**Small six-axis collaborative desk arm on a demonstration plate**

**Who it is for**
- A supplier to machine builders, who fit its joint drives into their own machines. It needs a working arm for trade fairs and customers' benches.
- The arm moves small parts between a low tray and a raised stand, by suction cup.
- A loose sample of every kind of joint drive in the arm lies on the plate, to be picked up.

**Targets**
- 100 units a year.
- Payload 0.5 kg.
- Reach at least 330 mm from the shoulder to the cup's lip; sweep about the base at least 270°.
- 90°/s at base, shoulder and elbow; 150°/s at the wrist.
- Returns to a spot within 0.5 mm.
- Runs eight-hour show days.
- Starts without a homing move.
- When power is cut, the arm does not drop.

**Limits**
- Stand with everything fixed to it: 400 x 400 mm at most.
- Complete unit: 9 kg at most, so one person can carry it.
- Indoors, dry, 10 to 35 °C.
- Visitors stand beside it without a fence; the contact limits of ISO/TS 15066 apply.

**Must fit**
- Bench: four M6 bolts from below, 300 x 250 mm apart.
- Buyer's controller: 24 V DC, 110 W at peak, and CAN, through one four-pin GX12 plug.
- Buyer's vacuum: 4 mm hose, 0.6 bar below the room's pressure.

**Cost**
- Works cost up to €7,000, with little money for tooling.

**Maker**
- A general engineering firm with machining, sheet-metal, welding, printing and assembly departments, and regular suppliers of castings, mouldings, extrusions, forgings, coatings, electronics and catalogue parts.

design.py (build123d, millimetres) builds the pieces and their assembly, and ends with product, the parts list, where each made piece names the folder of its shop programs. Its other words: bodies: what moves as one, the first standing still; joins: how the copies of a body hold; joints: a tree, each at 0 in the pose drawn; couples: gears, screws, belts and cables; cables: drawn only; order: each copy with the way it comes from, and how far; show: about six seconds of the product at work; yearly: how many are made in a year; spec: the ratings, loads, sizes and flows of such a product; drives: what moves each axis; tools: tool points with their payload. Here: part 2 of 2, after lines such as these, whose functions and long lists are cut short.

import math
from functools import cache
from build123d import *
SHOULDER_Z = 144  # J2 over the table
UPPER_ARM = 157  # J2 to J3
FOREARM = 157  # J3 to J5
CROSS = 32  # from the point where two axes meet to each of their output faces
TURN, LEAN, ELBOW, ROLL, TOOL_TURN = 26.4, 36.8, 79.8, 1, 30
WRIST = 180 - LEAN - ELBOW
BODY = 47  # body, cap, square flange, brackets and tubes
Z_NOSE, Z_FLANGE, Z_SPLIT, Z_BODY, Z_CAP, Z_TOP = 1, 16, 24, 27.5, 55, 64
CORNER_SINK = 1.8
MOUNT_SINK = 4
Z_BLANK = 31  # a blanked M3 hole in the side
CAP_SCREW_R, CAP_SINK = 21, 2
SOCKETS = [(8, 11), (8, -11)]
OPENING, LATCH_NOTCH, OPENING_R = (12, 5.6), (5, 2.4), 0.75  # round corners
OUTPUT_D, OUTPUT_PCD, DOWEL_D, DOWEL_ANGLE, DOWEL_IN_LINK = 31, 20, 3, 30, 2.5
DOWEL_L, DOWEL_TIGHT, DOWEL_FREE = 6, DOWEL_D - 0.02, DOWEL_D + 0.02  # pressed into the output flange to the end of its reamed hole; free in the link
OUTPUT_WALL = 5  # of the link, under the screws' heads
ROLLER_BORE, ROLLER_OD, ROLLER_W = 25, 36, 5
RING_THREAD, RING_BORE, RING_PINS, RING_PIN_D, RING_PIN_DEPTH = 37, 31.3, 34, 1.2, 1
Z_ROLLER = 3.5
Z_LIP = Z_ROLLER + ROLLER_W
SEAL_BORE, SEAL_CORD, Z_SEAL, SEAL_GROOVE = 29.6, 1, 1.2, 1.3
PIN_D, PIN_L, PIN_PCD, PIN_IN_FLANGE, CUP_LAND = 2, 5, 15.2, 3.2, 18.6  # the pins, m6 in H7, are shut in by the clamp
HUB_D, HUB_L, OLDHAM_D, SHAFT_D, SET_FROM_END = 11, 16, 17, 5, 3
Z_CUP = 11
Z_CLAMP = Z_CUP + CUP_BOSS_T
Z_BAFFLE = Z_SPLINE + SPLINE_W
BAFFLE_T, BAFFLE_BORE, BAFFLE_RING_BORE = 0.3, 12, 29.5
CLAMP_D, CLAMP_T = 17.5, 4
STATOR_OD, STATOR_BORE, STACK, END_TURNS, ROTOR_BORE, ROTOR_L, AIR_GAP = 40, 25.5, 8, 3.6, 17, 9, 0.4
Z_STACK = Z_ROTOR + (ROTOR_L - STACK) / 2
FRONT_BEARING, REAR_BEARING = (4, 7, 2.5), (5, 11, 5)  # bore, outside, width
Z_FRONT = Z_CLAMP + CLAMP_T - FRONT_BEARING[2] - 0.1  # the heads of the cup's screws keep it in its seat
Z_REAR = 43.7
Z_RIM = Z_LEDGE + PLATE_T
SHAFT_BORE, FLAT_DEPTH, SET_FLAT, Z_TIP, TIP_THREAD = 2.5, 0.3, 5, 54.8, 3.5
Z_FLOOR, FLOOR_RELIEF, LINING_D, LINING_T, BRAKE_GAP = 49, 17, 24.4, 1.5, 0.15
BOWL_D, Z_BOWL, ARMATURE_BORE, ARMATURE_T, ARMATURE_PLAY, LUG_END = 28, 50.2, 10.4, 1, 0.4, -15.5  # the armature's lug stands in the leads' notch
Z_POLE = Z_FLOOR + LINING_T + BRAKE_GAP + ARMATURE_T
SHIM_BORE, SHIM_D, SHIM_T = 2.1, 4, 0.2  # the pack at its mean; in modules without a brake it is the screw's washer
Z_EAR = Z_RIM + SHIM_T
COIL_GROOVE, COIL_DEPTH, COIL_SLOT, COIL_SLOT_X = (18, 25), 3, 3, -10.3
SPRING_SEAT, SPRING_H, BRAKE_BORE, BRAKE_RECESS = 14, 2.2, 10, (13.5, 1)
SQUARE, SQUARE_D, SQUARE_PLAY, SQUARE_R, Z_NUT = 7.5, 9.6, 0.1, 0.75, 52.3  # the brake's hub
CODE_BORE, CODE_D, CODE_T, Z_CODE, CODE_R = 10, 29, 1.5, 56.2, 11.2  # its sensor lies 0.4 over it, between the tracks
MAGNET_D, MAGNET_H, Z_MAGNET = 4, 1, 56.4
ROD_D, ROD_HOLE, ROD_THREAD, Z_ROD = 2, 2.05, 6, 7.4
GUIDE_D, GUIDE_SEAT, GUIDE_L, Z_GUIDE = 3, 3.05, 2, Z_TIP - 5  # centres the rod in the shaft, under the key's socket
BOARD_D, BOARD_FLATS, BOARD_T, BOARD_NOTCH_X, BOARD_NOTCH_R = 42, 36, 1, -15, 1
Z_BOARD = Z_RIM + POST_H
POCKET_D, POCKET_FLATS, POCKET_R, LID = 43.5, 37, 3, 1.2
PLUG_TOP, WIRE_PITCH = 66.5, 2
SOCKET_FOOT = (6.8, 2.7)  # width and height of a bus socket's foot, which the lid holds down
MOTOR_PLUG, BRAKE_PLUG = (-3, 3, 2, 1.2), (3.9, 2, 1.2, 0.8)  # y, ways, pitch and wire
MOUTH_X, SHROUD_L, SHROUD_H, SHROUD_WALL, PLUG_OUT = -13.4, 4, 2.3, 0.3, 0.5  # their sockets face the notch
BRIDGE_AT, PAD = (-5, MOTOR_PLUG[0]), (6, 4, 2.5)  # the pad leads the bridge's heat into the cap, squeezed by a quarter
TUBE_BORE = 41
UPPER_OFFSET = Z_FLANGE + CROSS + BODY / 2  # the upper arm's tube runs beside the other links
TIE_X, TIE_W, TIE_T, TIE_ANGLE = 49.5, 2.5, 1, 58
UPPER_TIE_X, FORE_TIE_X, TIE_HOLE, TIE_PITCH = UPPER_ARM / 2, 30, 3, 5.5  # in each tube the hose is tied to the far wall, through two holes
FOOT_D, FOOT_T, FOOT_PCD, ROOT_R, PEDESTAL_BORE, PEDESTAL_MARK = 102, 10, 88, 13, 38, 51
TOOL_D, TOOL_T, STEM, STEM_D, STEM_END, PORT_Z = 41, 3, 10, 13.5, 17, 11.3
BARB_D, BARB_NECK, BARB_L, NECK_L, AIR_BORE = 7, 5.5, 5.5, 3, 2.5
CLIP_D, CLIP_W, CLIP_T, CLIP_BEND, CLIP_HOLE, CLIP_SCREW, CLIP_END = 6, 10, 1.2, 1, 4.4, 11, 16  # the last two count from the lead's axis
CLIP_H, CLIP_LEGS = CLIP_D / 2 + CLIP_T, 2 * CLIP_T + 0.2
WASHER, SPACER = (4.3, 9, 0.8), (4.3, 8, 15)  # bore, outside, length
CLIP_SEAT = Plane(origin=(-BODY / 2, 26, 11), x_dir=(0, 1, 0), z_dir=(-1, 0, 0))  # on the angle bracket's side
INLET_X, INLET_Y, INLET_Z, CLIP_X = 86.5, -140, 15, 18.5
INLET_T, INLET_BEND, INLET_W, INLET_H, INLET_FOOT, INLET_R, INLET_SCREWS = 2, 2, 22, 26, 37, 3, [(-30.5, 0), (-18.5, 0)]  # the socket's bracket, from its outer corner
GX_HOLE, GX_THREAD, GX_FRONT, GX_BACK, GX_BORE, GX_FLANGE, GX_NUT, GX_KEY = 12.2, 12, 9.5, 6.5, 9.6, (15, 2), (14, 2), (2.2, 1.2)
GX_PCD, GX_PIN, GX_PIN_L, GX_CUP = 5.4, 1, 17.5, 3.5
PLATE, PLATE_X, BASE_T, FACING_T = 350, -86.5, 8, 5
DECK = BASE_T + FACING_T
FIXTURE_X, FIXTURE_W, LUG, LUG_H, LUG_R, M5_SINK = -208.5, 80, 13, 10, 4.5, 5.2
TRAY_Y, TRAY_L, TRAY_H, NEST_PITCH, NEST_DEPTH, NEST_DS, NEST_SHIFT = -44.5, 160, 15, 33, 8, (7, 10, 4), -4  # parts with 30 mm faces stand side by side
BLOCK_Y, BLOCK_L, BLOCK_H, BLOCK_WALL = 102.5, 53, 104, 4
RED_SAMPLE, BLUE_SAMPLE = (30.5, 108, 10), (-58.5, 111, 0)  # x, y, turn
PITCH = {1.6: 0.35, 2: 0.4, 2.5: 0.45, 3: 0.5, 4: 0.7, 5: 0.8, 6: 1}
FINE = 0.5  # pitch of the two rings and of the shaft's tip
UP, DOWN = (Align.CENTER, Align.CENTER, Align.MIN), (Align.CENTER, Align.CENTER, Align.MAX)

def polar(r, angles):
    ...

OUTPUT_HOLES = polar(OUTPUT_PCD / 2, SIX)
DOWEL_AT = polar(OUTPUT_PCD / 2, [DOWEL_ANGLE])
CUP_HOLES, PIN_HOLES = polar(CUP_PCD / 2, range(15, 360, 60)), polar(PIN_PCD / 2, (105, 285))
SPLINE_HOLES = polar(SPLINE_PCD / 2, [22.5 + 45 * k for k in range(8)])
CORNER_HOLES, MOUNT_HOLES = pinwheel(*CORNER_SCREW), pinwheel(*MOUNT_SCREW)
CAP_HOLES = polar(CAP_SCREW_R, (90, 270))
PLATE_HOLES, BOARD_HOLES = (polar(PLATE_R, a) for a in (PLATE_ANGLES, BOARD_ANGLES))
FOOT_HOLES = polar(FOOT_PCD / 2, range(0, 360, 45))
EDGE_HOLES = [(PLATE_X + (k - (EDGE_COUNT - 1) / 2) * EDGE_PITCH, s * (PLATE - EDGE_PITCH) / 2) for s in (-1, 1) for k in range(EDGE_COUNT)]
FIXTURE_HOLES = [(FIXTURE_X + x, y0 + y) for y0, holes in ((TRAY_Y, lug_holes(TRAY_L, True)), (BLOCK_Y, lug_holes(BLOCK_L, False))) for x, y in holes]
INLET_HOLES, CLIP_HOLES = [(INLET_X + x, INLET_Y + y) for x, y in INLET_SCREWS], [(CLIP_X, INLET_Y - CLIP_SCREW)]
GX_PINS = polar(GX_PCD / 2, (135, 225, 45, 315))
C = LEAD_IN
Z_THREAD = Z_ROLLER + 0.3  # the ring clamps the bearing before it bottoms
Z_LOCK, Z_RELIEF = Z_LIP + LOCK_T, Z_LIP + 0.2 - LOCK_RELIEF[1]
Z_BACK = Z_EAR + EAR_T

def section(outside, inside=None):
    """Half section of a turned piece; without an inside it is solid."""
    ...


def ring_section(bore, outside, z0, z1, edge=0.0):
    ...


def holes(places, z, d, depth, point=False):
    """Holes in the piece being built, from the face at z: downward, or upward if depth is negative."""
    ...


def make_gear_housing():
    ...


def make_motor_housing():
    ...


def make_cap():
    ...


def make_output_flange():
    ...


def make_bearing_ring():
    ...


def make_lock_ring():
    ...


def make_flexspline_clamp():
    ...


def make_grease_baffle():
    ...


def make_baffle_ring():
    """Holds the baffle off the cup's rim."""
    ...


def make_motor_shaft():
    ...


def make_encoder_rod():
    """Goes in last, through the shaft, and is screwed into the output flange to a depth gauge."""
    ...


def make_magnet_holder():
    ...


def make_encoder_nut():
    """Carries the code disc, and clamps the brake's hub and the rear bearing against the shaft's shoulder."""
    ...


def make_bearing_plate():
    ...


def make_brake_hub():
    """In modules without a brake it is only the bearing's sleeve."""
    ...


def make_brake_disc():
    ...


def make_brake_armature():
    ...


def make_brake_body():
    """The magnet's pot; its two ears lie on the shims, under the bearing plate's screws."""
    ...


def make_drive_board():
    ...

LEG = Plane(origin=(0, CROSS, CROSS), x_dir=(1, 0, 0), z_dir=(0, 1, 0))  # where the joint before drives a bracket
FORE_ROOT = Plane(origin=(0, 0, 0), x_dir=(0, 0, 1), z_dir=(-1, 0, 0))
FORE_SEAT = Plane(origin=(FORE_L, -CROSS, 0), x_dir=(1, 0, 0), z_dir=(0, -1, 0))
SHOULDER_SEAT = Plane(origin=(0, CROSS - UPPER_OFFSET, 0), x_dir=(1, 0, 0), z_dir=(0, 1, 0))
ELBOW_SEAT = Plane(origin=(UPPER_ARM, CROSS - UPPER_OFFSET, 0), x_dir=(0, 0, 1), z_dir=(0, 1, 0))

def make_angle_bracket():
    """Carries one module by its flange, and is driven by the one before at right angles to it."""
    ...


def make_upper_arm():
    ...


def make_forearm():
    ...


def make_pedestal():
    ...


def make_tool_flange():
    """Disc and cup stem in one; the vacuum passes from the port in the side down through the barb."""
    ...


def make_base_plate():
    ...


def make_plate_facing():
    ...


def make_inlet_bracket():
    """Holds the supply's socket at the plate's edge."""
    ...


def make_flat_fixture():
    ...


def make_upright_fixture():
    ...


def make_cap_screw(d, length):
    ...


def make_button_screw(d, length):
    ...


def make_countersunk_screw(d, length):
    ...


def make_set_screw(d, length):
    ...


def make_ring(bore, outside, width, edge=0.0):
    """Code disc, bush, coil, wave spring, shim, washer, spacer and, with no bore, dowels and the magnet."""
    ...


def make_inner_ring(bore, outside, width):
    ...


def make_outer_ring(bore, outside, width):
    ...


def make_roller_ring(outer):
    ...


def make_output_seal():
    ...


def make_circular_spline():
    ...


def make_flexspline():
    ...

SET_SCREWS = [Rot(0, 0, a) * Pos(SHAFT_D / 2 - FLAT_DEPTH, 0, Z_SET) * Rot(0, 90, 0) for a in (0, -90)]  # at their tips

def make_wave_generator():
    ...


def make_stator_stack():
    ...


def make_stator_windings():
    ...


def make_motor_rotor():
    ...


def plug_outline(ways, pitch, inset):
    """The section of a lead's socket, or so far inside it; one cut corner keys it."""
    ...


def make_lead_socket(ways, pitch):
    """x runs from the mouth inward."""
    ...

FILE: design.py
def make_lead_plug(ways, pitch, wire):
    with BuildPart() as part:
        extrude(plug_outline(ways, pitch, SHROUD_WALL), SHROUD_L - 0.6 + PLUG_OUT, (1, 0, 0))
        with BuildSketch(Plane.YZ), Locations((0, SHROUD_H / 2)), GridLocations(pitch, 0, ways, 1):
            Circle(wire / 2 + 0.02)
        extrude(amount=1, mode=Mode.SUBTRACT)
    return part.part


def make_thermal_pad():
    with BuildPart() as part:
        Box(*PAD, align=DOWN)
    return part.part


SOCKET_W, SOCKET_L, SOCKET_H = OPENING[0] - 0.4, OPENING[1] - 0.4, Z_TOP - Z_BOARD - BOARD_T
CATCH_H = SOCKET_H - 1


def make_bus_socket():
    with BuildPart() as part:
        with BuildSketch():  # the foot
            Rectangle(SOCKET_W, SOCKET_FOOT[0])
            Rectangle(LATCH_NOTCH[0], SOCKET_FOOT[0], align=(Align.CENTER, Align.MAX), mode=Mode.SUBTRACT)
        extrude(amount=SOCKET_FOOT[1])
        with BuildSketch():
            RectangleRounded(SOCKET_W, SOCKET_L, OPENING_R)
        extrude(amount=SOCKET_H)
        with Locations((0, 0, 0.8)):
            Box(SOCKET_W - 1.4, SOCKET_L - 1.4, SOCKET_H, align=UP, mode=Mode.SUBTRACT)
        with BuildSketch(Plane.YZ):  # the catch, with its ramp
            Polygon((-SOCKET_L / 2, CATCH_H), (-SOCKET_L / 2 - 0.5, CATCH_H - 1.2), (-SOCKET_L / 2, CATCH_H - 1.2), align=None)
        extrude(amount=1.5, both=True)
    return part.part


def make_bus_plug():
    top, wall = PLUG_TOP - Z_BOARD - BOARD_T, -SOCKET_L / 2
    with BuildPart() as part:
        with Locations((0, 0, 0.8)):
            Box(SOCKET_W - 1.5, SOCKET_L - 1.5, top - 0.8, align=UP)
        with BuildSketch(Plane.YZ):  # the latch arm and its hook
            Polygon((0, top), (wall - 1.3, top), (wall - 1.3, CATCH_H - 2.4), (wall - 0.6, CATCH_H - 2.4), (wall - 0.05, CATCH_H - 1.6), (wall - 0.05, CATCH_H - 1.25),
                    (wall - 0.6, CATCH_H - 1.25), (wall - 0.6, top - 0.8), (0, top - 0.8), align=None)
        extrude(amount=1.5, both=True)
        holes([((k - 1.5) * WIRE_PITCH, 0) for k in range(4)], top, 1.6, 1.5)
    return part.part


def make_suction_cup():
    """Bellows cup of one and a half folds; z = 0 is the end of its neck."""
    with BuildPart() as part:
        revolve(section([(29.6, -20), (30, -19.4), (19.5, -14.7), (29.5, -11.6), (30, -10.7), (29.5, -9.7), (13.5, -6), (13.5, 0, 0.5)],
                        [(28, -20), (16.5, -14.7), (26.5, -10.7), (9, -6.8), (BARB_D - 0.3, -6), (BARB_D - 0.3, -3), (BARB_NECK - 0.25, -3), (BARB_NECK - 0.25, 0)]))
    return part.part


FITTING_H, HOSE_D = 10.5, 4


def make_fitting_body():
    with BuildPart() as part:
        revolve(section([(5, -3.5, 0.5), (5, 0), (7.8, 0), (7.8, FITTING_H, 0.4)], [(2.5, -3.5), (2.5, 1), (HOSE_D + 0.2, 1), (HOSE_D + 0.2, 6), (6, 6), (6, FITTING_H)]))
        with BuildSketch(Plane.XY.offset(1)):
            RegularPolygon(4, 6, major_radius=False)
            Circle(3.5, mode=Mode.SUBTRACT)
        extrude(amount=6)
    return part.part


def make_fitting_collar():
    with BuildPart() as part:
        revolve(section([(5.9, 7), (5.9, FITTING_H + 1), (9.5, FITTING_H + 1, C), (9.5, FITTING_H + 3, 0.6)], [(HOSE_D + 0.2, 7), (HOSE_D + 0.2, FITTING_H + 3)]))
    return part.part


WRAP_D, WRAP_PITCH, WRAP_GAP, WIRE_D = 6.5, 8.5, 1.4, 1.5
TIE_HEAD, HOSE_Y = (3.2, 5, 4.7), 0.1 - (TUBE_BORE - HOSE_D) / 2  # under its ties the hose lies on the bore
TIED_AT = polar(BODY / 2 + 0.5 + WRAP_D / 2, [90 + TIE_ANGLE])[0]  # the harness under the tie, across the forearm


def make_cable_tie():
    """Drawn closed round the forearm and the harness; z runs along the arm."""
    r, (x, y) = BODY / 2 + 0.25, TIED_AT
    far, angle = math.hypot(x + 0.2, y), math.degrees(math.atan2(y, x + 0.2))
    spread = math.degrees(math.acos((r - WRAP_D / 2) / far))
    with BuildPart() as part:
        for grow, mode in ((TIE_T, Mode.ADD), (0, Mode.SUBTRACT)):
            big, small = (polar(size + grow, (angle - spread, angle + spread)) for size in (r, WRAP_D / 2))
            with BuildSketch(Plane.XY.offset(-TIE_W / 2)):
                with BuildLine():
                    a, b = (Vector(-0.2 + u, v) for u, v in big)
                    c, d = (Vector(x + u, y + v) for u, v in small)
                    Line(a, c)
                    TangentArc(c, d, tangent=c - a)
                    Line(d, b)
                    TangentArc(b, a, tangent=b - d)
                make_face()
            extrude(amount=TIE_W, mode=mode)
        with Locations(Rot(0, 0, 225) * Pos(r + 0.8, 0, 0)):
            Box(*TIE_HEAD, align=(Align.MIN, Align.CENTER, Align.CENTER))  # the head
    return part.part


def make_hose_tie():
    """Drawn closed round the hose and the web between a tube's two holes; x runs along the tube."""
    inner, outer = HOSE_Y + HOSE_D / 2, -BODY / 2
    with BuildPart() as part:
        for grow, mode in ((TIE_T, Mode.ADD), (0, Mode.SUBTRACT)):
            with BuildSketch(Plane.YZ) as loop:
                with Locations(((inner + outer) / 2, 0)):
                    Rectangle(inner - outer + 2 * grow, HOSE_D + 2 * grow)
                fillet(loop.vertices().group_by(Axis.X)[-1], HOSE_D / 2 - 0.1 + grow)
                fillet(loop.vertices().group_by(Axis.X)[0], 0.2 + grow)
            extrude(amount=TIE_W / 2, both=True, mode=mode)
        with Locations(Location((0, outer - TIE_T / 2, 0), (0, 0, -90))):
            Box(*TIE_HEAD, align=(Align.MIN, Align.CENTER, Align.CENTER))
    return part.part


def make_lead_clip():
    """Drawn closed; the lead runs along y, and the screw stands at the origin."""
    r, bend, leg = (CLIP_D + CLIP_T) / 2, CLIP_BEND + CLIP_T / 2, CLIP_LEGS - CLIP_T / 2
    fall, end = math.asin((CLIP_H - leg - bend) / (r + bend)), CLIP_END - CLIP_SCREW
    x = (r + bend) * math.cos(fall) - CLIP_SCREW
    with BuildPart() as part:
        with BuildLine(Plane.XZ) as band:
            Line((end, CLIP_T / 2), (-CLIP_SCREW, CLIP_T / 2))
            CenterArc((-CLIP_SCREW, CLIP_H), r, -90, -270 - math.degrees(fall))
            CenterArc((x, leg + bend), bend, 180 - math.degrees(fall), 90 + math.degrees(fall))
            Line((x, leg), (end, leg))
        with BuildSketch(Plane(origin=(end, 0, CLIP_T / 2), x_dir=(0, 1, 0), z_dir=(-1, 0, 0))):
            Rectangle(CLIP_W, CLIP_T)
        sweep(path=band.line)
        holes([(0, 0)], CLIP_LEGS, CLIP_HOLE, CLIP_LEGS)
        fillet(part.edges().filter_by(Axis.Z).group_by(Axis.X)[-1], 0.4 * CLIP_W)
    return part.part


def make_inlet_shell():
    """z = 0 is the panel's back; the controller's cable comes from +z."""
    flange, thick = GX_FLANGE
    with BuildPart() as part:
        revolve(section([(GX_THREAD, -GX_BACK), (GX_THREAD, -thick), (flange, -thick), (flange, 0), (GX_THREAD, 0), (GX_THREAD, GX_FRONT, 0.4)], [(GX_BORE, -GX_BACK), (GX_BORE, GX_FRONT)]))
        with Locations((0, GX_BORE / 2, 0)):  # for the plug's key
            Box(*GX_KEY, GX_FRONT, align=UP, mode=Mode.SUBTRACT)
    return part.part


def make_inlet_insert():
    with BuildPart() as part:
        revolve(ring_section(0, GX_BORE - 0.06, -GX_BACK, 1))
        holes(GX_PINS, 1, GX_PIN - 0.02, GX_BACK + 1)
    return part.part


def make_inlet_pins():
    back = -GX_BACK - GX_CUP
    with BuildPart() as part:
        with Locations(*[(x, y, back) for x, y in GX_PINS]):
            Cylinder(GX_PIN / 2, GX_PIN_L, align=UP)
        chamfer(part.faces().group_by(Axis.Z)[-1].edges(), 0.2 * GX_PIN)
        holes(GX_PINS, back, 0.64 * GX_PIN, 0.5 - GX_CUP)  # the solder cups
    return part.part


def make_inlet_nut():
    with BuildPart() as part:
        with BuildSketch(Plane.XY.offset(INLET_T)):
            RegularPolygon(GX_NUT[0] / 2, 6, major_radius=False)
            Circle(GX_THREAD / 2 + 0.04, mode=Mode.SUBTRACT)
        extrude(amount=GX_NUT[1])
    return part.part


# ---- Where everything stands

ARM = Rot(0, 0, 180 + TURN)  # x forward, y across, z up
UPPER = ARM * Pos(0, 0, SHOULDER_Z) * Rot(0, LEAN - 90, 0)
CROOK = UPPER * Pos(UPPER_ARM, 0, 0) * Rot(0, ELBOW, 0)
FORE = CROOK * Rot(ROLL, 0, 0)
HAND = FORE * Pos(FOREARM, 0, 0) * Rot(0, WRIST - 90, 0)
UPPER_TUBE, FORE_TUBE = UPPER * Pos(0, UPPER_OFFSET, 0), FORE * Pos(CROSS, 0, 0)
BRACKETS = [ARM * Pos(0, 0, SHOULDER_Z - CROSS), CROOK * Pos(CROSS, 0, 0) * FORE_ROOT.location, HAND * Pos(0, 0, -CROSS) * Rot(0, 0, 180)]
SAMPLES = [Pos(x, y, DECK + Z_TOP) * Rot(0, 0, a) * Rot(180, 0, 0) for x, y, a in (RED_SAMPLE, BLUE_SAMPLE)]
TOOL = HAND * Pos(0, 0, -CROSS) * Rot(0, 0, -TOOL_TURN)
PORT = TOOL * Location((-STEM / 2, 0, -PORT_Z), (0, -90, 0))
HOSE_TIES = [UPPER_TUBE * Pos(UPPER_TIE_X, 0, 0), FORE_TUBE * Pos(FORE_TIE_X, 0, 0)]
CLIPS = [BRACKETS[0] * CLIP_SEAT.location * Pos(0, 0, SPACER[2]), Pos(*CLIP_HOLES[0], DECK) * Rot(0, 0, -90)]  # on the shoulder, and on the plate
INLET = Pos(INLET_X - INLET_T, INLET_Y, DECK + INLET_Z) * Plane.YZ.location

# Modules 0 to 5 are J1 to J6, and 6 and 7 the samples: each one's case and its output
CASES = [BRACKETS[0] * Rot(0, 0, 180), UPPER_TUBE * SHOULDER_SEAT.location, UPPER_TUBE * ELBOW_SEAT.location, BRACKETS[1],
         FORE_TUBE * FORE_SEAT.location, BRACKETS[2] * Rot(0, 0, 180), *SAMPLES]
OUTPUTS = [Pos(0, 0, SHOULDER_Z - CROSS), BRACKETS[0] * LEG.location, BRACKETS[1] * LEG.location, FORE_TUBE * FORE_ROOT.location, BRACKETS[2] * LEG.location, TOOL, *SAMPLES]
RED, BLUE = [0, 1, 2, 6], [3, 4, 5, 7]
PLUGS = [(k, s) for k in range(6) for s in (0, 1) if (k, s) != (5, 0)]  # the last module's second socket stays empty
FLIP = Rot(180, 0, 0)


def each(frames, piece, z=0.0, places=((0, 0),), turn=Location()):
    return [frame * Pos(x, y, z) * turn * piece for frame in frames for x, y in places]


if __name__ == "__main__":
    red, blue = ([CASES[k] for k in colour] for colour in (RED, BLUE))
    red_out, blue_out = ([OUTPUTS[k] for k in colour] for colour in (RED, BLUE))
    gear_housing, motor_housing, output_flange = make_gear_housing(), make_motor_housing(), make_output_flange()
    spline, flexspline, generator = make_circular_spline(), make_flexspline(), make_wave_generator()
    set_screw, plug, m2x5, m5x16 = make_set_screw(3, 3), make_bus_plug(), make_cap_screw(2, 5), make_cap_screw(5, 16)
    assembly = Compound(children=[
        Location() * make_base_plate(),  # Base plate-1
        Pos(0, 0, BASE_T) * make_plate_facing(),  # Plate facing-1
        *each([Location()], make_cap_screw(5, 12), DECK, EDGE_HOLES),  # Plate screw
        Pos(FIXTURE_X, TRAY_Y, DECK) * make_flat_fixture(),  # Flat fixture-1
        Pos(FIXTURE_X, BLOCK_Y, DECK) * make_upright_fixture(),  # Upright fixture-1
        *each([Location()], m5x16, DECK + LUG_H - M5_SINK, FIXTURE_HOLES),  # Fixture screw
        Pos(0, 0, DECK) * make_pedestal(),  # Pedestal-1
        *each([Location()], m5x16, DECK + FOOT_T - M5_SINK, FOOT_HOLES),  # Pedestal screw
        Pos(INLET_X, INLET_Y, DECK) * make_inlet_bracket(),  # Inlet bracket-1
        *each([Location()], make_cap_screw(5, 14), DECK + INLET_T, INLET_HOLES),  # Inlet screw
        INLET * make_inlet_shell(),  # Inlet shell-1
        INLET * make_inlet_insert(),  # Inlet insert-1
        INLET * make_inlet_pins(),  # Inlet pins-1
        INLET * make_inlet_nut(),  # Inlet nut-1
        *each(CLIPS, make_lead_clip()),  # Lead clip
        *each(CLIPS, make_ring(*WASHER), CLIP_LEGS),  # Clip washer
        CLIPS[0] * Pos(0, 0, -SPACER[2]) * make_ring(*SPACER, 0.2),  # Clip spacer-1
        CLIPS[0] * Pos(0, 0, CLIP_LEGS + WASHER[2]) * make_cap_screw(4, 25),  # Shoulder clip screw-1
        CLIPS[1] * Pos(0, 0, CLIP_LEGS + WASHER[2]) * make_cap_screw(4, 16),  # Plate clip screw-1
        *each(BRACKETS, make_angle_bracket()),  # Angle bracket
        UPPER_TUBE * make_upper_arm(),  # Upper arm-1
        FORE_TUBE * make_forearm(),  # Forearm-1
        FORE_TUBE * Pos(TIE_X, 0, 0) * Plane.YZ.location * make_cable_tie(),  # Cable tie-1
        *each(HOSE_TIES, make_hose_tie()),  # Hose tie
        TOOL * make_tool_flange(),  # Tool flange-1
        TOOL * Pos(0, 0, -STEM_END) * make_suction_cup(),  # Suction cup-1
        PORT * make_fitting_body(),  # Hose fitting-1
        PORT * make_fitting_collar(),  # Hose fitting collar-1
        *each([TOOL], make_countersunk_screw(3, 8), -TOOL_T, OUTPUT_HOLES, FLIP),  # Tool screw
        *each(OUTPUTS[:5], make_cap_screw(3, 10), -OUTPUT_WALL, OUTPUT_HOLES, FLIP),  # Output screw
        *each(OUTPUTS[:6], make_ring(0, DOWEL_D, DOWEL_L, C), -DOWEL_IN_LINK, DOWEL_AT),  # Output dowel
        *each(CASES[:6], make_cap_screw(2.5, 16), Z_NOSE + MOUNT_SINK, MOUNT_HOLES, FLIP),  # Mounting screw
        *each(red, gear_housing),  # Red gear housing
        *each(blue, gear_housing),  # Blue gear housing
        *each(red, motor_housing),  # Red motor housing
        *each(blue, motor_housing),  # Blue motor housing
        *each(red_out, output_flange),  # Red output flange
        *each(blue_out, output_flange),  # Blue output flange
        *each(CASES, make_cap()),  # Cap
        *each(CASES, make_thermal_pad(), Z_TOP - LID, [BRIDGE_AT]),  # Thermal pad
        *each(CASES, make_cap_screw(1.6, 10), Z_TOP - CAP_SINK, CAP_HOLES),  # Cap screw
        *each(CASES, make_button_screw(3, 8), Z_BODY - CORNER_SINK, CORNER_HOLES),  # Corner screw
        *each(CASES, set_screw, Z_BLANK, [(0, BODY / 2 - 0.1)], Rot(-90, 0, 0)),  # Blanking screw
        *each(CASES, make_bearing_ring()),  # Bearing ring
        *each(CASES, make_roller_ring(True), Z_ROLLER),  # Output bearing outer ring
        *each(OUTPUTS, make_roller_ring(False), Z_ROLLER),  # Output bearing inner ring
        *each(OUTPUTS, make_output_seal(), Z_SEAL + SEAL_GROOVE / 2),  # Output seal
        *each(OUTPUTS, make_lock_ring()),  # Lock ring
        *each(OUTPUTS, make_ring(0, PIN_D, PIN_L, 0.2), Z_CUP - PIN_IN_FLANGE, PIN_HOLES),  # Flexspline pin
        *each(red_out, flexspline),  # Red flexspline
        *each(blue_out, flexspline),  # Blue flexspline
        *each(red, spline),  # Red circular spline
        *each(blue, spline),  # Blue circular spline
        *each(red, generator),  # Red wave generator
        *each(blue, generator),  # Blue wave generator
        *each(OUTPUTS, make_flexspline_clamp()),  # Flexspline clamp
        *each(OUTPUTS, make_cap_screw(3, 12), Z_CLAMP + CLAMP_T, CUP_HOLES),  # Flexspline screw
        *each(CASES, make_baffle_ring(), Z_BAFFLE),  # Baffle ring
        *each(CASES, make_grease_baffle(), Z_BAFFLE + BAFFLE_T),  # Grease baffle
        *each(CASES, make_button_screw(2.5, 10), Z_BAFFLE + 2 * BAFFLE_T, SPLINE_HOLES),  # Spline screw
        *each(CASES, make_motor_shaft()),  # Motor shaft
        *[case * tip * Pos(0, 0, 3) * set_screw for case in CASES for tip in SET_SCREWS],  # Hub set screw
        *each(OUTPUTS, make_outer_ring(*FRONT_BEARING), Z_FRONT),  # Front bearing outer ring
        *each(CASES, make_inner_ring(*FRONT_BEARING), Z_FRONT),  # Front bearing inner ring
        *each(CASES, make_outer_ring(*REAR_BEARING), Z_REAR),  # Rear bearing outer ring
        *each(CASES, make_inner_ring(*REAR_BEARING), Z_REAR),  # Rear bearing inner ring
        *each(CASES, make_stator_stack()),  # Motor stator
        *each(CASES, make_stator_windings()),  # Motor windings
        *each(CASES, make_motor_rotor()),  # Motor rotor
        *each(CASES, make_bearing_plate()),  # Bearing plate
        *each(CASES, make_ring(SHIM_BORE, SHIM_D, SHIM_T), Z_RIM, PLATE_HOLES),  # Brake shim
        *[case * Pos(x, y, Z_BACK if k in RED else Z_EAR) * m2x5 for k, case in enumerate(CASES) for x, y in PLATE_HOLES],  # Bearing plate screw
        *each(CASES, make_brake_hub()),  # Brake hub
        *each(red, make_brake_disc(), Z_FLOOR + BRAKE_GAP / 2),  # Brake disc
        *each(red, make_brake_armature(), Z_POLE - ARMATURE_T),  # Brake armature
        *each(red, make_ring(10.6, SPRING_SEAT - 0.4, SPRING_H), Z_POLE),  # Brake spring
        *each(red, make_brake_body()),  # Brake body
        *each(red, make_ring(COIL_GROOVE[0] + 0.2, COIL_GROOVE[1] - 0.2, COIL_DEPTH - 0.2), Z_POLE + 0.2),  # Brake coil
        *each(CASES, make_encoder_nut()),  # Encoder nut
        *each(CASES, make_ring(CODE_BORE, CODE_D, CODE_T), Z_CODE),  # Motor encoder magnet
        *each(OUTPUTS, make_encoder_rod(), Z_ROD),  # Encoder rod
        *each(CASES, make_ring(ROD_HOLE, GUIDE_D, GUIDE_L, 0.1), Z_GUIDE),  # Rod guide
        *each(OUTPUTS, make_magnet_holder()),  # Magnet holder
        *each(OUTPUTS, make_ring(0, MAGNET_D, MAGNET_H, 0.1), Z_MAGNET),  # Output encoder magnet
        *each(CASES, make_drive_board(), Z_BOARD),  # Drive board
        *each(CASES, make_cap_screw(2, 10), Z_BOARD + BOARD_T, BOARD_HOLES),  # Board screw
        *each(CASES, make_lead_socket(*MOTOR_PLUG[1:3]), Z_BOARD + BOARD_T, [(MOUTH_X, MOTOR_PLUG[0])]),  # Motor socket
        *each(CASES, make_lead_plug(*MOTOR_PLUG[1:]), Z_BOARD + BOARD_T, [(MOUTH_X - PLUG_OUT, MOTOR_PLUG[0])]),  # Motor plug
        *each(CASES, make_lead_socket(*BRAKE_PLUG[1:3]), Z_BOARD + BOARD_T, [(MOUTH_X, BRAKE_PLUG[0])]),  # Brake socket
        *each(red, make_lead_plug(*BRAKE_PLUG[1:]), Z_BOARD + BOARD_T, [(MOUTH_X - PLUG_OUT, BRAKE_PLUG[0])]),  # Brake plug
        *each(CASES, make_bus_socket(), Z_BOARD + BOARD_T, SOCKETS),  # Bus socket
        *[CASES[k] * Pos(*SOCKETS[s], Z_BOARD + BOARD_T) * plug for k, s in PLUGS],  # Bus plug
    ])


# ---- The product

LINKS = ["base", "shoulder", "upper arm", "elbow", "forearm", "wrist", "tool"]
AXES = ["J1 base", "J2 shoulder", "J3 elbow", "J4 forearm roll", "J5 wrist bend", "J6 tool roll"]
CASE_ON = ["shoulder", "upper arm", "upper arm", "elbow", "forearm", "wrist", "base", "base"]
OUTPUT_ON = ["base", "shoulder", "elbow", "forearm", "wrist", "tool", "base", "base"]
# From zero. J4 turns the wrist over one way only, to reach the pockets beside the upright fixture. Each range is 20 degrees or more short of a turn, so that
# the single-turn sensors read no two places alike; a joint that wakes outside its range does not start
TRAVEL = [(-150, 150), (-90, 90), (-130, 130), (-150, 185), (-100, 100), (-170, 170)]
STANDS_AT = [-TURN, -LEAN, ELBOW, ROLL, -WRIST, -TOOL_TURN]
PER_MODULE = {"Cap screw": 2, "Corner screw": 4, "Flexspline screw": 6, "Flexspline pin": 2, "Spline screw": 8, "Hub set screw": 2, "Bearing plate screw": 2,
              "Brake shim": 2, "Board screw": 3, "Bus socket": 2, "Mounting screw": 4, "Output screw": 6}
RED_ONLY = ("Brake disc", "Brake armature", "Brake spring", "Brake body", "Brake coil", "Brake plug")
COLOURED = ("gear housing", "motor housing", "output flange", "flexspline", "circular spline", "wave generator")


def of(k, *pieces):
    """The copies of these pieces that belong to module k."""
    names = []
    for piece in pieces:
        index, count = k, PER_MODULE.get(piece, 1)
        if piece in COLOURED:
            piece, index = (f"Red {piece}", RED.index(k)) if k in RED else (f"Blue {piece}", BLUE.index(k))
        elif piece in RED_ONLY:
            index, count = (RED.index(k), count) if k in RED else (0, 0)
        names += [f"{piece}-{index * count + n + 1}" for n in range(count)]
    return names


def numbered(piece, count):
    return [f"{piece}-{n + 1}" for n in range(count)]


def point(frame, *p):
    return [round(v, 3) for v in (frame * Pos(*p)).position]


def way(frame, *v):
    return [round(c, 6) for c in (frame * Pos(*v)).position - frame.position]


bodies = {name: [] for name in LINKS}
for name, copies in {"shoulder": ["Angle bracket-1", "Clip spacer-1", "Lead clip-1", "Clip washer-1", "Shoulder clip screw-1"], "upper arm": ["Upper arm-1", "Hose tie-1"],
                     "elbow": ["Angle bracket-2"], "forearm": ["Forearm-1", "Cable tie-1", "Hose tie-2"], "wrist": ["Angle bracket-3"],
                     "tool": ["Tool flange-1", "Suction cup-1", "Hose fitting-1", "Hose fitting collar-1", *numbered("Tool screw", 6)]}.items():
    bodies[name] += copies
joins = [["Suction cup-1", "Tool flange-1", "press"], ["Cable tie-1", "Forearm-1", "tie"], ["Hose tie-1", "Upper arm-1", "tie"], ["Hose tie-2", "Forearm-1", "tie"],
         ["Inlet insert-1", "Inlet shell-1", "crimp"], ["Inlet pins-1", "Inlet insert-1", "press"]]
joints, couples, drives = [], [], []
DRIVEN = ["Pedestal-1", "Angle bracket-1", "Angle bracket-2", "Forearm-1", "Angle bracket-3", "Tool flange-1"]

# Every screw and threaded ring of the arm, the encoder's nut and its rod are set with threadlocker, so a module comes apart down to its gear.
# The nut has a low-strength one, and 0.6 N m. It is turned while the rod is out, against a key in the shaft's tip, where even 2 N m make only 170 MPa.
# The cup lies directly on the output flange. Its six M3 carry 6 x 3 kN x 0.15 x 6 mm = 16 N m by friction, and its two pins 14 N m in shear; the brake gives 13.
# The motor shaft runs true within 0.03, which the wave generator's Oldham coupling takes up.
for k in range(8):
    joins += [[*of(k, a, b), how] for a, b, how in (
        ("Rear bearing outer ring", "Bearing plate", "glue"), ("Rod guide", "Motor shaft", "glue"), ("Thermal pad", "Cap", "glue"),
        ("Motor stator", "motor housing", "glue"), ("Motor rotor", "Motor shaft", "glue"), ("Motor encoder magnet", "Encoder nut", "glue"),
        ("Magnet holder", "Encoder rod", "glue"), ("Output encoder magnet", "Magnet holder", "glue"), ("Motor plug", "Motor socket", "press"))]
    joins += [[*of(k, a, b), how] for a, b, how in (("Brake coil", "Brake body", "glue"), ("Brake plug", "Brake socket", "press")) if k in RED]
    joins += [[socket, *of(k, "Drive board"), "solder"] for socket in of(k, "Bus socket", "Motor socket", "Brake socket")]
    if k >= 6:  # a sample is a whole module, unplugged; what could turn in it counts to the base
        joins.append([*of(k, "Cap"), "Plate facing-1", "rests"])
        continue
    joins.append([*of(k, "Output dowel", "output flange"), "press"])
    bodies[CASE_ON[k]] += of(k, "gear housing", "motor housing", "Cap", "Thermal pad", "Cap screw", "Corner screw", "Blanking screw", "Bearing ring", "Output bearing outer ring", "circular spline",
                             "Baffle ring", "Grease baffle", "Spline screw", "Rear bearing outer ring", "Motor stator", "Motor windings", "Bearing plate", "Bearing plate screw",
                             "Brake shim", "Brake armature", "Brake spring", "Brake body", "Brake coil", "Drive board", "Board screw", "Motor socket", "Motor plug", "Brake socket", "Brake plug",
                             "Bus socket", "Mounting screw")
    bodies[OUTPUT_ON[k]] += of(k, "output flange", "Output bearing inner ring", "Output seal", "Lock ring", "Flexspline pin", "flexspline", "Flexspline clamp", "Flexspline screw",
                               "Front bearing outer ring", "Encoder rod", "Magnet holder", "Output encoder magnet", "Output dowel") + (of(k, "Output screw") if k < 5 else [])
    rotor = f"J{k + 1} rotor"
    bodies[rotor] = of(k, "Motor shaft", "Motor rotor", "wave generator", "Hub set screw", "Front bearing inner ring", "Rear bearing inner ring", "Brake hub", "Brake disc",
                       "Rod guide", "Encoder nut", "Motor encoder magnet")
    at = point(CASES[k], 0, 0, Z_ROLLER + ROLLER_W / 2)
    joints += [{"name": AXES[k], "type": "hinge", "on": LINKS[k], "moves": LINKS[k + 1], "at": at, "axis": way(CASES[k], 0, 0, 1 if CASE_ON[k] == LINKS[k] else -1),
                "range": [round(end - STANDS_AT[k], 1) for end in TRAVEL[k]]},
               {"name": rotor, "type": "hinge", "on": CASE_ON[k], "moves": rotor, "at": point(CASES[k], 0, 0, Z_REAR + REAR_BEARING[2] / 2), "axis": way(CASES[k], 0, 0, 1)}]
    couples.append({"follows": rotor, "drive": AXES[k], "ratio": -100 if k in RED else -50, "between": of(k, "wave generator", "flexspline"), "unit": True})
    # Red: 0.1 N m x 100 x 70% = 7 N m, under the gear's 8.9 N m limit for average torque. Blue: held to 0.066 N m x 50 x 70%. Peaks are the gears' limits.
    # Stretched and loaded, J2 holds 6.5 N m, and needs 1.4 more to reach its speed in 0.25 s. Its brake holds 13 N m; the wrist stays by its gears' friction.
    drives.append({"joint": AXES[k], "by": of(k, "Motor stator", "Motor rotor"), "rated": 7 if k in RED else 2.3, "peak": 11 if k in RED else 8,
                   "speed": (90, 90, 90, 150, 150, 180)[k], "brake": k in RED})
for n, (k, s) in enumerate(PLUGS):
    bodies[CASE_ON[k]].append(f"Bus plug-{n + 1}")
    joins.append([f"Bus plug-{n + 1}", of(k, "Bus socket")[s], "snap"])


def put(copies, frame=None, direction=(0, 0, 1), travel=70):
    copies = [copies] if isinstance(copies, str) else copies
    return {"put": copies, "from": way(frame, *direction), "travel": travel} if frame else {"put": copies}


def module_steps(k):
    """Builds module k from its nose to its cap."""
    case, name, front = CASES[k], f"module {k + 1}", (0, 0, -1)

    def step(*pieces, direction=(0, 0, 1), travel=70):
        return put([copy for p in pieces for copy in ([f"@{name} {p[1:]}"] if p[0] == "@" else of(k, p))], case, direction, travel)

    def group(title, first, *steps):
        return {"group": f"{name} {title}", "steps": [put(of(k, first)), *steps]}

    dowel = [step("Output dowel", direction=front)] if k < 6 else []
    brake = [step("Brake disc"), step("Brake armature"), step("Brake spring"), step("@magnet")] if k in RED else []
    return [
        group("output", "output flange", step("Flexspline pin"), *dowel, step("Output seal", direction=front)),
        group("rotor", "Motor shaft", step("Motor rotor"), step("Rod guide")),
        group("stator", "motor housing", step("Motor stator", "Motor windings", direction=front)),
        group("plate", "Bearing plate", step("Rear bearing outer ring", "Rear bearing inner ring")),
        *([group("magnet", "Brake body", step("Brake coil", direction=front))] if brake else []),
        group("encoder", "Encoder nut", step("Motor encoder magnet")),
        group("rod", "Magnet holder", step("Output encoder magnet"), step("Encoder rod", direction=front)),
        group("board", "Drive board", step("Bus socket", "Motor socket", "Brake socket")),
        group("cap", "Cap", step("Thermal pad", direction=front)),
        {"group": name, "steps": [
            put(of(k, "gear housing")), step("Output bearing outer ring", "Output bearing inner ring", direction=front), step("Bearing ring", direction=front),
            step("@output", direction=front), step("Lock ring"), step("flexspline"), step("Flexspline clamp"), step("Front bearing outer ring", "Front bearing inner ring"),
            step("Flexspline screw"), step("circular spline"), step("wave generator"), step("Baffle ring"), step("Grease baffle"), step("Spline screw"), step("@rotor"),
            *[put(screw, case * tip, travel=30) for screw, tip in zip(of(k, "Hub set screw"), SET_SCREWS)],
            step("@stator"), step("Corner screw"), step("Blanking screw", direction=(0, 1, 0), travel=10), step("@plate"), step("Brake hub"), step("Brake shim"), *brake, step("Bearing plate screw"),
            step("@encoder"), step("@rod"), step("@board"), step("Board screw"), step("Motor plug", "Brake plug", direction=(-1, 0, 0), travel=15), step("@cap"), step("Cap screw")]}]


def mount(k):
    """Module k goes into its seat, and is screwed from the nose's side."""
    return [put(f"@module {k + 1}", CASES[k], travel=40), put(of(k, "Mounting screw"), CASES[k], (0, 0, -1), 30)]


def drive(k, travel=30):
    """The next link goes onto module k's output."""
    back = (0, 0, -1)
    return [put(DRIVEN[k], OUTPUTS[k], back, 10), put(of(k, "Output screw") if k < 5 else numbered("Tool screw", 6), OUTPUTS[k], back, travel)]


WORLD = Pos(0, 0, 0)
order = [*[s for k in range(8) for s in module_steps(k)],
         {"group": "arm", "steps": [put("Upper arm-1"), *mount(1), *mount(2), *drive(1, 55), *drive(2, 55), *mount(0), *mount(3), *drive(0, 105), *drive(3, 150),
                                    *mount(4), *drive(4, 55), *mount(5), *drive(5), put(["Hose fitting-1", "Hose fitting collar-1"], PORT, travel=20), put("Suction cup-1", TOOL, (0, 0, -1), 10)]},
         put("Base plate-1"), put("Plate facing-1", WORLD), put(numbered("Plate screw", len(EDGE_HOLES)), WORLD),
         put(["Flat fixture-1", "Upright fixture-1"], WORLD), put(numbered("Fixture screw", len(FIXTURE_HOLES)), WORLD, travel=20),
         put("@arm", WORLD, travel=20), *[{"put": [f"Pedestal screw-{n + 1}"], "path": [[0, 0, 30], [round(5 * x), round(5 * y), 0]]} for n, (x, y) in enumerate(FOOT_HOLES)],
         *[put(f"Bus plug-{n + 1}", CASES[k], travel=15) for n, (k, s) in enumerate(PLUGS)],
         {"group": "inlet", "steps": [put("Inlet bracket-1"), put(["Inlet shell-1", "Inlet insert-1", "Inlet pins-1"], INLET, (0, 0, -1), 15), put("Inlet nut-1", INLET, travel=15)]},
         put("@inlet", WORLD, travel=20), put(numbered("Inlet screw", len(INLET_HOLES)), WORLD, travel=20), put("Clip spacer-1", CLIPS[0], travel=15),
         *[put(copy, CLIPS[n], travel=30) for n, place in enumerate(("Shoulder", "Plate")) for copy in (f"Lead clip-{n + 1}", f"Clip washer-{n + 1}", f"{place} clip screw-1")],
         {"put": ["Cable tie-1", *numbered("Hose tie", 2)], "in_place": "tied"}, put("@module 7", WORLD, travel=20), put("@module 8", WORLD, travel=20)]


def cable(d, finish, stations):
    """A cable through (body, point[, direction]) stations; a direction that is not given follows from the neighbours."""
    points = [Vector(station[1]) for station in stations]
    legs = [(b - a).normalized() for a, b in zip(points, points[1:])]
    ways = [legs[0], *[(a + b).normalized() for a, b in zip(legs, legs[1:])], legs[-1]]
    ways = [2 * ways[0] - ways[1], *ways[1:-1], 2 * ways[-1] - ways[-2]]
    return {"d": d, "finish": finish, "through": [[body, p, *(given or [[round(c, 4) for c in w.normalized()]])] for (body, p, *given), w in zip(stations, ways)]}


def on(body, frame, *points, along=None):
    return [(body, point(frame, *p), *([way(frame, *along)] if along else [])) for p in points]


def wrap(through):
    for (body, p, u), (after, q, v) in zip(through, through[1:]):
        span = Edge.make_spline([Vector(p), Vector(q)], tangents=[Vector(u), Vector(v)])
        count, gap = max(1, round(span.length / WRAP_PITCH)) if body == after else 1, WRAP_GAP / 2 / span.length
        for k in range(count):
            ends = ((body, k / count + gap), (after, (k + 1) / count - gap))
            cables.append({"d": WRAP_D, "finish": "black plastic", "through": [[b, [round(c, 3) for c in span @ t], [round(c, 4) for c in span % t]] for b, t in ends]})


def crimps(k, s, sign):
    """The wires' ends in plug s of module k."""
    return [[CASE_ON[k], point(CASES[k], SOCKETS[s][0] + (n - 1.5) * WIRE_PITCH, SOCKETS[s][1], PLUG_TOP - 1.5), way(CASES[k], 0, 0, sign)] for n in range(4)]


def harness(start, stations, end=None):
    """Four wires from one module's socket to the next one's, or to the solder cups of the inlet; they lie unwrapped at each end."""
    through = cable(WRAP_D, None, stations)["through"]
    wrap(through)
    sides = [Vector(way(CASES[start[0]], 1, 0, 0))]
    for _, _, heading in through:
        sides.append(Vector(heading).cross(sides[-1].cross(Vector(heading))).normalized())
    twist = sides[-1].get_signed_angle(Vector(way(CASES[end[0]] if end else INLET, 1, 0, 0)), Vector(through[-1][2]))
    first = crimps(*start, 1)
    last = crimps(*end, -1) if end else [["base", point(INLET, x, y, -GX_BACK - GX_CUP), way(INLET, 0, 0, 1)] for x, y in GX_PINS]
    for n, colour in enumerate(("blue", "green", "red", "black")):
        wire = []
        for k, ((body, p, heading), side) in enumerate(zip(through, sides[1:])):
            across = Plane(origin=p, x_dir=side, z_dir=heading).location * Rot(0, 0, twist * k / (len(through) - 1))
            wire.append([body, point(across, n - 1.5, 0.65 * (-1) ** n, 0), heading])
        cables.append({"d": WIRE_D, "finish": f"{colour} plastic", "through": [first[n], *wire, last[n]]})


def clipped(body, frame):
    """The lead's straight run through a clip."""
    return on(body, frame, *[(-CLIP_SCREW, s * (CLIP_W / 2 + 1), CLIP_H) for s in (-1, 1)], along=(0, 1, 0))


def tied(body, frame):
    """The hose's straight run under a tie."""
    return on(body, frame, *[(s * TIE_W, HOSE_Y, 0) for s in (-1, 1)], along=(1, 0, 0))


# Electrics
#   24 V, fused at 4.5 A and clamped against braking surges: from the controller's supply, off the plate, to the inlet (5 A a pin, sleeved cups), over the supply lead to J1 and on from cap to cap
#     (red and black, 0.5 mm2, finely stranded in silicone). The lead swings between its two clips, so neither J1 nor a tug on the controller's cable reaches a plug.
#     The stop button's relay in the controller takes this rail off the supply and puts 4.7 ohm across it, so that a sinking arm cannot keep it up.
#     Under 17 V a comparator on each board shuts off the bridge and opens the brake coil's circuit, whatever the firmware does.
#   5 V, 0.2 A: from the step-down converter on each drive board, for the motor's angle sensor; 3.3 V, 0.12 A: from that, for controller, CAN transceiver and the output's sensor.
#   CAN: the green and blue pair of the same harnesses; the ends of the bus are the controller and J6, whose board has its 120 ohm link closed.
#   Each motor (2.7 A rated; at the gear's peak 4.3 A in red modules, 6.2 A in blue ones): three leads through the notch, to a keyed plug beside the 8 A bridge.
#   Each brake (J1 to J3; 0.73 A for 50 ms, one after the other, then 0.18 A): two leads to a keyed plug, and a low-side switch with diode and resettable fuse.
#   Each joint's two angle sensors and its thermistor sit on that board and need no cable. The motor's is absolute over a turn, and the output's tells which turn it is: it has 1.8 degrees to spare each way.
#   Vacuum: the 4 mm hose, from the valve off the plate through both tubes to the fitting. A tie in each tube gives shoulder, elbow and wrist a loop of their own.
# The harness to J6 rises straight from its cap; as the wrist passes straight it lies over sideways, in 11 mm of room, on the forearm's rounded mouth. It is a wearing part, plugged at both ends.
# Pulled taut at the worst end of its joint's range, the harness to J2 needs 160, that to J4 200, that from J4 to the tie 175, that to J6 180 and the lead between its clips 260.
# The hose needs 275 from the upper arm's tie to the window (J3 folded, J4 at -150), and 225 from the forearm's tie to the fitting. Each is about a fifth longer or more
cables = []
harness((0, 0), on("shoulder", ARM, (-16, -9, 184), (-25, -4, 180), (-31, 4, 171), (-37, 11, 157), (-41, 15, 142)) + clipped("shoulder", CLIPS[0]) + on("shoulder", ARM, (-41, 19, 98)) +
        on("base", ARM, (-32, 30, 79), (-15, 55, 63), (9, 85, 53), (43, 120, 42), (80, 160, 28)) +
        on("base", WORLD, (-14, -205, 17), (-38, -212, 12), (-56, -195, 15), (-38, -168, 23), (-16, -149, 20), (2, -141, 18)) + clipped("base", CLIPS[1]) +
        on("base", INLET, (0, -7, -46), (0, -1, -28), (0, 0, -19)))
harness((0, 1), on("shoulder", ARM, (-10, 14, 186), (-21, 33, 201), (-29, 48, 208), (-37, 66, 212)) +
        on("upper arm", ARM, (-40, 90, 211), (-35, 108, 206), (-25, 121, 197), (-15, 124, 183), (-8, 118, 171), (-5, 107, 160)), (1, 1))
harness((1, 0), on("upper arm", ARM, (17, 108, 138), (24, 107, 131), (31, 97, 132)) +
        on("upper arm", UPPER_TUBE, (18, 14, -23), (28, 7, -13), (46, 4, -4), (90, 1, 0), (116, 8, 1), (124, 24, 0), (126, 42, -3), (135, 50, -3), (144, 41, 2)), (2, 1))
harness((2, 0), on("upper arm", ARM, (94, 105, 284), (97, 124, 290), (98, 147, 298), (93, 164, 306), (80, 162, 311), (66, 138, 311), (52, 100, 307)) +
        on("elbow", ARM, (47, 68, 303), (50, 41, 298), (58, 25, 295), (62, 14, 294)), (3, 0))
harness((3, 1), on("elbow", ARM, (59, -15, 295), (57, -33, 293), (59, -62, 286), (69, -86, 278), (83, -98, 269), (101, -97, 261), (123, -80, 257)) +
        on("forearm", ARM, (157, -40, 252)) + on("forearm", FORE_TUBE, (TIE_X, *TIED_AT), (62, -37, 9), (78, -66, 1), (90, -94, 1), (101, -118, 0), (117, -126, -7), (130, -111, -11)), (4, 1))
harness((4, 0), on("forearm", ARM, (245, -108, 204), (243, -126, 204), (243, -138, 216), (244, -129, 235)) +
        on("wrist", ARM, (247, -64, 269), (247, -38, 272), (246, -20, 265), (244, -12, 252), (243, -12, 238)), (5, 1))
cables.append(cable(HOSE_D, "black plastic",
                    on("base", ARM, (-50, 195, 16), (-26, 160, 49), (-1, 125, 60), (16, 100, 74)) + on("upper arm", ARM, (28, 88, 100), (33, 82, 129)) +
                    on("upper arm", UPPER_TUBE, (23, -2, -18), (42, -8, -9)) + tied("upper arm", HOSE_TIES[0]) + on("upper arm", UPPER_TUBE, (125, -3, -1), (138, -4, -20)) +
                    on("upper arm", ARM, (106, 53, 238), (89, 30, 223)) + on("elbow", ARM, (79, 8, 207), (63, -11, 200), (47, -14, 211), (47, -1, 228), (88, 23, 226)) +
                    on("forearm", ARM, (97, 30, 228), (112, 45, 243), (123, 41, 250)) + on("forearm", FORE_TUBE, (9, 22, -1), (10, -6, 0)) + tied("forearm", HOSE_TIES[1]) +
                    on("forearm", FORE_TUBE, (62, -14, 1), (77, 2, 2)) + on("forearm", ARM, (199, 24, 221), (201, 48, 222)) + on("wrist", ARM, (198, 82, 220), (187, 86, 197)) +
                    on("tool", ARM, (187, 74, 182), (192, 49, 167), (196, 29, 158)) + on("tool", PORT, (0, 0, FITTING_H + 3), (0, 0, 1), along=(0, 0, -1))))
for k, case in enumerate(CASES):  # each lead rises in the notch, and turns into its plug in three diameters' radius
    for y, ways, pitch, d in [MOTOR_PLUG] + [BRAKE_PLUG] * (k in RED):
        mouth, top, r = MOUTH_X - PLUG_OUT, Z_BOARD + BOARD_T + SHROUD_H / 2, 3 * d
        for v in [y + (n - (ways - 1) / 2) * pitch for n in range(ways)]:
            coil, low = -math.sqrt((COIL_GROOVE[1] / 2 - 0.1) ** 2 - v * v), Z_POLE + COIL_DEPTH / 2
            start = [((mouth - r, v, Z_STACK + STACK + END_TURNS - 1), (0, 0, 1))] if ways == 3 else [((coil, v, low), (-1, 0, 0)), ((mouth, v, low), (-1, 0, 0)), ((mouth - r, v, low + r), (0, 0, 1))]
            stations = [*start, ((mouth - r, v, top - r), (0, 0, 1)), ((mouth, v, top), (1, 0, 0)), ((mouth + 1, v, top), (1, 0, 0))]
            cables.append({"d": d, "finish": "red plastic" if ways == 3 else "black plastic", "through": [[CASE_ON[k], point(case, *p), way(case, *w)] for p, w in stations]})


def made(folder, material, finish, **more):
    return {"folder": folder, "material": material, "finish": finish, **more}


def bought(name, material, finish, grams, **more):
    return {"bought": name, "material": material, "finish": finish, "grams": grams, **more}


def thread(male, d, pitch, start, end):
    return {"male": male, "d": d, "pitch": pitch, "from": list(start), "to": list(end)}


ALUMINIUM, STAINLESS, SILVER = "aluminium 6061-T6", "stainless steel 303", "aluminium"
MOTOR = "frameless torque motor 40 x 8, bore 17, 24 V, 2.7 A, 0.1 N m"
ROLLERS = "crossed roller bearing 25 x 36 x 5, slim series, 2.6 kN"
GX = "GX aviation connector, 12 mm panel socket, 4 pins, 125 V, 5 A"
FITTING = "compact push-in pneumatic fitting M5, 4 mm tube, straight, with gasket, vacuum to 10 bar"
pieces = {
    "Base plate": made("base_plate", ALUMINIUM, SILVER),
    "Plate facing": made("plate_facing", "phenolic laminate", "#3a3c40 plastic"),
    "Flat fixture": made("flat_fixture", "resin", "white plastic"),
    "Upright fixture": made("upright_fixture", "resin", "white plastic"),
    "Inlet bracket": made("inlet_bracket", "aluminium 5052-H32", SILVER),
    "Pedestal": made("pedestal", ALUMINIUM, SILVER),
    "Angle bracket": made("angle_bracket", ALUMINIUM, SILVER),
    "Upper arm": made("upper_arm", ALUMINIUM, SILVER),
    "Forearm": made("forearm", ALUMINIUM, SILVER),
    "Tool flange": made("tool_flange", ALUMINIUM, SILVER),
    "Cap": made("cap", ALUMINIUM, SILVER),
    "Bearing ring": made("bearing_ring", STAINLESS, "stainless steel", threads=[thread(True, RING_THREAD, FINE, (0, 0, Z_NOSE), (0, 0, Z_ROLLER))]),
    "Lock ring": made("lock_ring", STAINLESS, "stainless steel", threads=[thread(False, ROLLER_BORE, FINE, (0, 0, Z_LIP), (0, 0, Z_LOCK))]),
    "Flexspline clamp": made("flexspline_clamp", STAINLESS, "stainless steel"),
    "Grease baffle": made("grease_baffle", "stainless steel 304", "stainless steel"),
    "Baffle ring": made("baffle_ring", "stainless steel 304", "stainless steel"),
    "Motor shaft": made("motor_shaft", "alloy steel 42CrMo4", "steel", threads=[thread(True, SHAFT_D, FINE, (0, 0, Z_TIP - TIP_THREAD), (0, 0, Z_TIP))]),
    "Encoder rod": made("encoder_rod", "stainless steel 316", "stainless steel", threads=[thread(True, ROD_D, PITCH[ROD_D], (0, 0, 0), (0, 0, ROD_THREAD))]),
    "Magnet holder": made("magnet_holder", "brass C360", "brass"),
    "Encoder nut": made("encoder_nut", "brass C360", "brass", threads=[thread(False, SHAFT_D, FINE, (0, 0, Z_NUT), (0, 0, Z_TIP))]),
    "Bearing plate": made("bearing_plate", ALUMINIUM, SILVER),
    "Brake hub": made("brake_hub", STAINLESS, "stainless steel"),
    "Brake disc": made("brake_disc", "phenolic laminate", "#4a3524 plastic"),
    "Brake armature": made("brake_armature", "steel DC01", "nickel"),
    "Brake body": made("brake_body", "mild steel S235", "nickel"),
    "Drive board": made("drive_board", "FR4", "green plastic"),
    "Output bearing outer ring": bought(ROLLERS, "bearing steel", "bright steel", 10),
    "Output bearing inner ring": bought(ROLLERS, "bearing steel", "bright steel", 9),
    "Front bearing outer ring": bought("ball bearing MR74-2RS, 4 x 7 x 2.5", "bearing steel", "bright steel", 0.25),
    "Front bearing inner ring": bought("ball bearing MR74-2RS, 4 x 7 x 2.5", "bearing steel", "bright steel", 0.1),
    "Rear bearing outer ring": {"bought": "BEARING 685"},
    "Rear bearing inner ring": {"bought": "BEARING 685"},
    "Output seal": {"bought": f"ORING {SEAL_BORE}x{SEAL_CORD}", "material": "rubber NBR"},
    "Motor stator": bought(MOTOR, "laminated silicon steel", "steel", 41.5),
    "Motor windings": bought(MOTOR, "copper, potted", "copper", 18),
    "Motor rotor": bought(MOTOR, "steel ring with neodymium magnets", "nickel", 22.4),
    "Brake spring": bought("crest-to-crest wave spring for a 14 bore, 3 turns, 4.95 free, 22 N at 2.2", "stainless spring steel 301", "stainless steel", 0.3),
    "Brake shim": bought("precision shim washers 2 x 4, 0.02 to 0.2 thick, stacked to suit", "stainless steel 304", "stainless steel", 0.015),
    "Brake coil": bought("self-bonded brake coil 24.8 x 18.2 x 2.8, 380 turns, 33 ohm, 24 V to pull in, 1.1 W to hold", "enamelled copper", "copper", 3.3),
    "Motor encoder magnet": bought("nonius encoder disc 29 x 10 x 1.5, 32 and 31 pole pairs, for iC-MU", "bonded ferrite on steel", "dark grey plastic", 4.3),
    "Output encoder magnet": bought("disc magnet 4 x 1, magnetised across, neodymium", "neodymium", "nickel", 0.1),
    "Rod guide": bought("plain bush 2 x 3 x 2, bronze", "phosphor bronze", "brass", 0.07),
    "Thermal pad": bought("thermal gap pad 6 x 4 x 2.5, 5 W/mK, self-adhesive", "silicone", "grey plastic", 0.15),
    "Motor socket": bought("keyed board socket, side entry, surface mount, 3 ways, 2 mm pitch, 6.5 A", "PA66 with tinned contacts", "black plastic", 0.1),
    "Motor plug": bought("keyed crimp plug, friction lock, 3 ways, 2 mm pitch, 6.5 A", "PA66", "white plastic", 0.06),
    "Brake socket": bought("keyed board socket, side entry, surface mount, 2 ways, 1.2 mm pitch, 2 A", "PA66 with tinned contacts", "black plastic", 0.05),
    "Brake plug": bought("keyed crimp plug, friction lock, 2 ways, 1.2 mm pitch, 2 A", "PA66", "white plastic", 0.03),
    "Bus socket": bought("board socket with catch and panel shoulders, surface mount with two solder tabs, 4 ways, 2 mm pitch, 4.7 A", "PA66 with tinned contacts", "white plastic", 0.3),
    "Bus plug": bought("crimp plug with latch, 4 ways, 2 mm pitch, 4.7 A", "PA66", "white plastic", 0.3),
    "Suction cup": bought("bellows suction cup 30 mm, 1.5 folds, silicone, push-on, 25 N", "silicone", "#dfe3ea plastic", 3.3),
    "Hose fitting": bought(FITTING, "brass", "brass", 3, threads=[thread(True, 5, 0.8, (0, 0, 0), (0, 0, -3.5))]),
    "Hose fitting collar": bought(FITTING, "pom", "#1550d0 plastic", 0.2),
    "Cable tie": bought("cable tie 2.5 x 200, nylon, 80 N", "pa66", "black plastic", 0.54, flexible=True),
    "Hose tie": bought("cable tie 2.5 x 100, nylon, 80 N", "pa66", "black plastic", 0.2, flexible=True),
    "Lead clip": bought("nylon P-clip 6 mm, 10 wide, M4, black", "pa6", "black plastic", 0.65, flexible=True),
    "Clip spacer": bought("aluminium round spacer M4 x 15, plain, outside 8", "aluminium", SILVER, 1.45),
    "Clip washer": {"bought": "ISO7089 M4"},
    "Inlet shell": bought(GX, "zinc alloy, nickel plated", "nickel", 5.2, threads=[thread(True, GX_THREAD, 1, (0, 0, 0), (0, 0, GX_FRONT))]),
    "Inlet insert": bought(GX, "phenolic", "black plastic", 0.6),
    "Inlet pins": bought(GX, "brass, silver plated", "brass", 0.4),
    "Inlet nut": bought(GX, "brass, nickel plated", "nickel", 1, threads=[thread(False, GX_THREAD, 1, (0, 0, INLET_T), (0, 0, INLET_T + GX_NUT[1]))]),
    "Output dowel": {"bought": "ISO2338 3x6"},
    "Flexspline pin": {"bought": "ISO2338 2x5"},
    **{name: {"bought": size, "finish": "blackened steel"} for name, size in {
        "Plate screw": "ISO4762 M5x12", "Fixture screw": "ISO4762 M5x16", "Pedestal screw": "ISO4762 M5x16", "Tool screw": "ISO10642 M3x8", "Output screw": "ISO4762 M3x10",
        "Mounting screw": "ISO4762 M2.5x16", "Cap screw": "ISO4762 M1.6x10", "Corner screw": "ISO7380 M3x8", "Blanking screw": "ISO4026 M3x3", "Flexspline screw": "ISO4762 M3x12",
        "Spline screw": "ISO7380 M2.5x10", "Hub set screw": "ISO4026 M3x3", "Bearing plate screw": "ISO4762 M2x5", "Board screw": "ISO4762 M2x10",
        "Inlet screw": "ISO4762 M5x14", "Shoulder clip screw": "ISO4762 M4x25", "Plate clip screw": "ISO4762 M4x16"}.items()},
}
for colour, dye, ratio, torque in (("Red", "#b8142c anodised aluminium", 100, "5 N m at 2000 rpm, 8.9 N m average, 11 N m peak"), ("Blue", "#0a74d4 anodised aluminium", 50, "3.5 N m at 2000 rpm, 8.3 N m peak")):
    gear = f"strain wave reducer, cup component set 11 with Oldham coupling, {ratio} to 1, {torque}"
    pieces |= {
        f"{colour} gear housing": made("gear_housing", ALUMINIUM, dye, threads=[thread(False, RING_THREAD, FINE, (0, 0, Z_NOSE), (0, 0, Z_THREAD))]),
        f"{colour} motor housing": made("motor_housing", ALUMINIUM, dye),
        f"{colour} output flange": made("output_flange", ALUMINIUM, dye, threads=[thread(True, ROLLER_BORE, FINE, (0, 0, Z_LIP), (0, 0, Z_LOCK))]),
        f"{colour} circular spline": bought(gear, "cast iron", "grey steel", 25),
        f"{colour} flexspline": bought(gear, "alloy steel", "bright steel", 10, flexible=True),
        f"{colour} wave generator": bought(gear, "bearing steel", "bright steel", 24, threads=[thread(False, 3, PITCH[3], point(tip, 0, 0, FLAT_DEPTH), point(tip, 0, 0, (HUB_D - SHAFT_D) / 2 + FLAT_DEPTH)) for tip in SET_SCREWS]),
    }


def pose(turn, lean, elbow, roll=0, tool=0, tilt=0):
    return dict(zip(AXES, (turn, -lean, elbow, roll, lean + elbow + tilt, tool)))


product = {
    "name": "Six-axis modular desk robot arm with suction cup",
    "yearly": 100,
    "pieces": pieces,
    "bodies": bodies,
    "joins": joins,
    "joints": joints,
    "couples": couples,
    "drives": drives,
    "tools": [{"on": "Suction cup-1", "at": point(TOOL, 0, 0, -STEM_END - 20), "payload_kg": 0.5}],  # the cup's 25 N hold it tilted and at full speed too
    "cables": cables,
    "order": order,
    "show": [{"move": pose(5, 21, 7), "seconds": 1},
             {"move": pose(15, -14, 0), "seconds": 0.9},
             {"move": pose(52, -6, 0, tool=120), "seconds": 1.2},
             {"move": pose(52, 1, 3, tool=120), "seconds": 0.5},
             {"move": pose(52, -10, 0, tool=120), "seconds": 0.5},
             {"move": pose(25, -14, -10, roll=-50, tool=-60, tilt=45), "seconds": 1.2},
             {"move": pose(0, 0, 0), "seconds": 1}],
    "spec": {"grams": 7800, "volts": 24, "watts": 110,
             "flows": [{"of": "air", "bar": 0.6, "in": point(TOOL, 0, 0, -STEM_END - 18), "out": point(PORT, 0, 0, 2), "bore": 2}]},  # 0.6 bar under the room's pressure
}
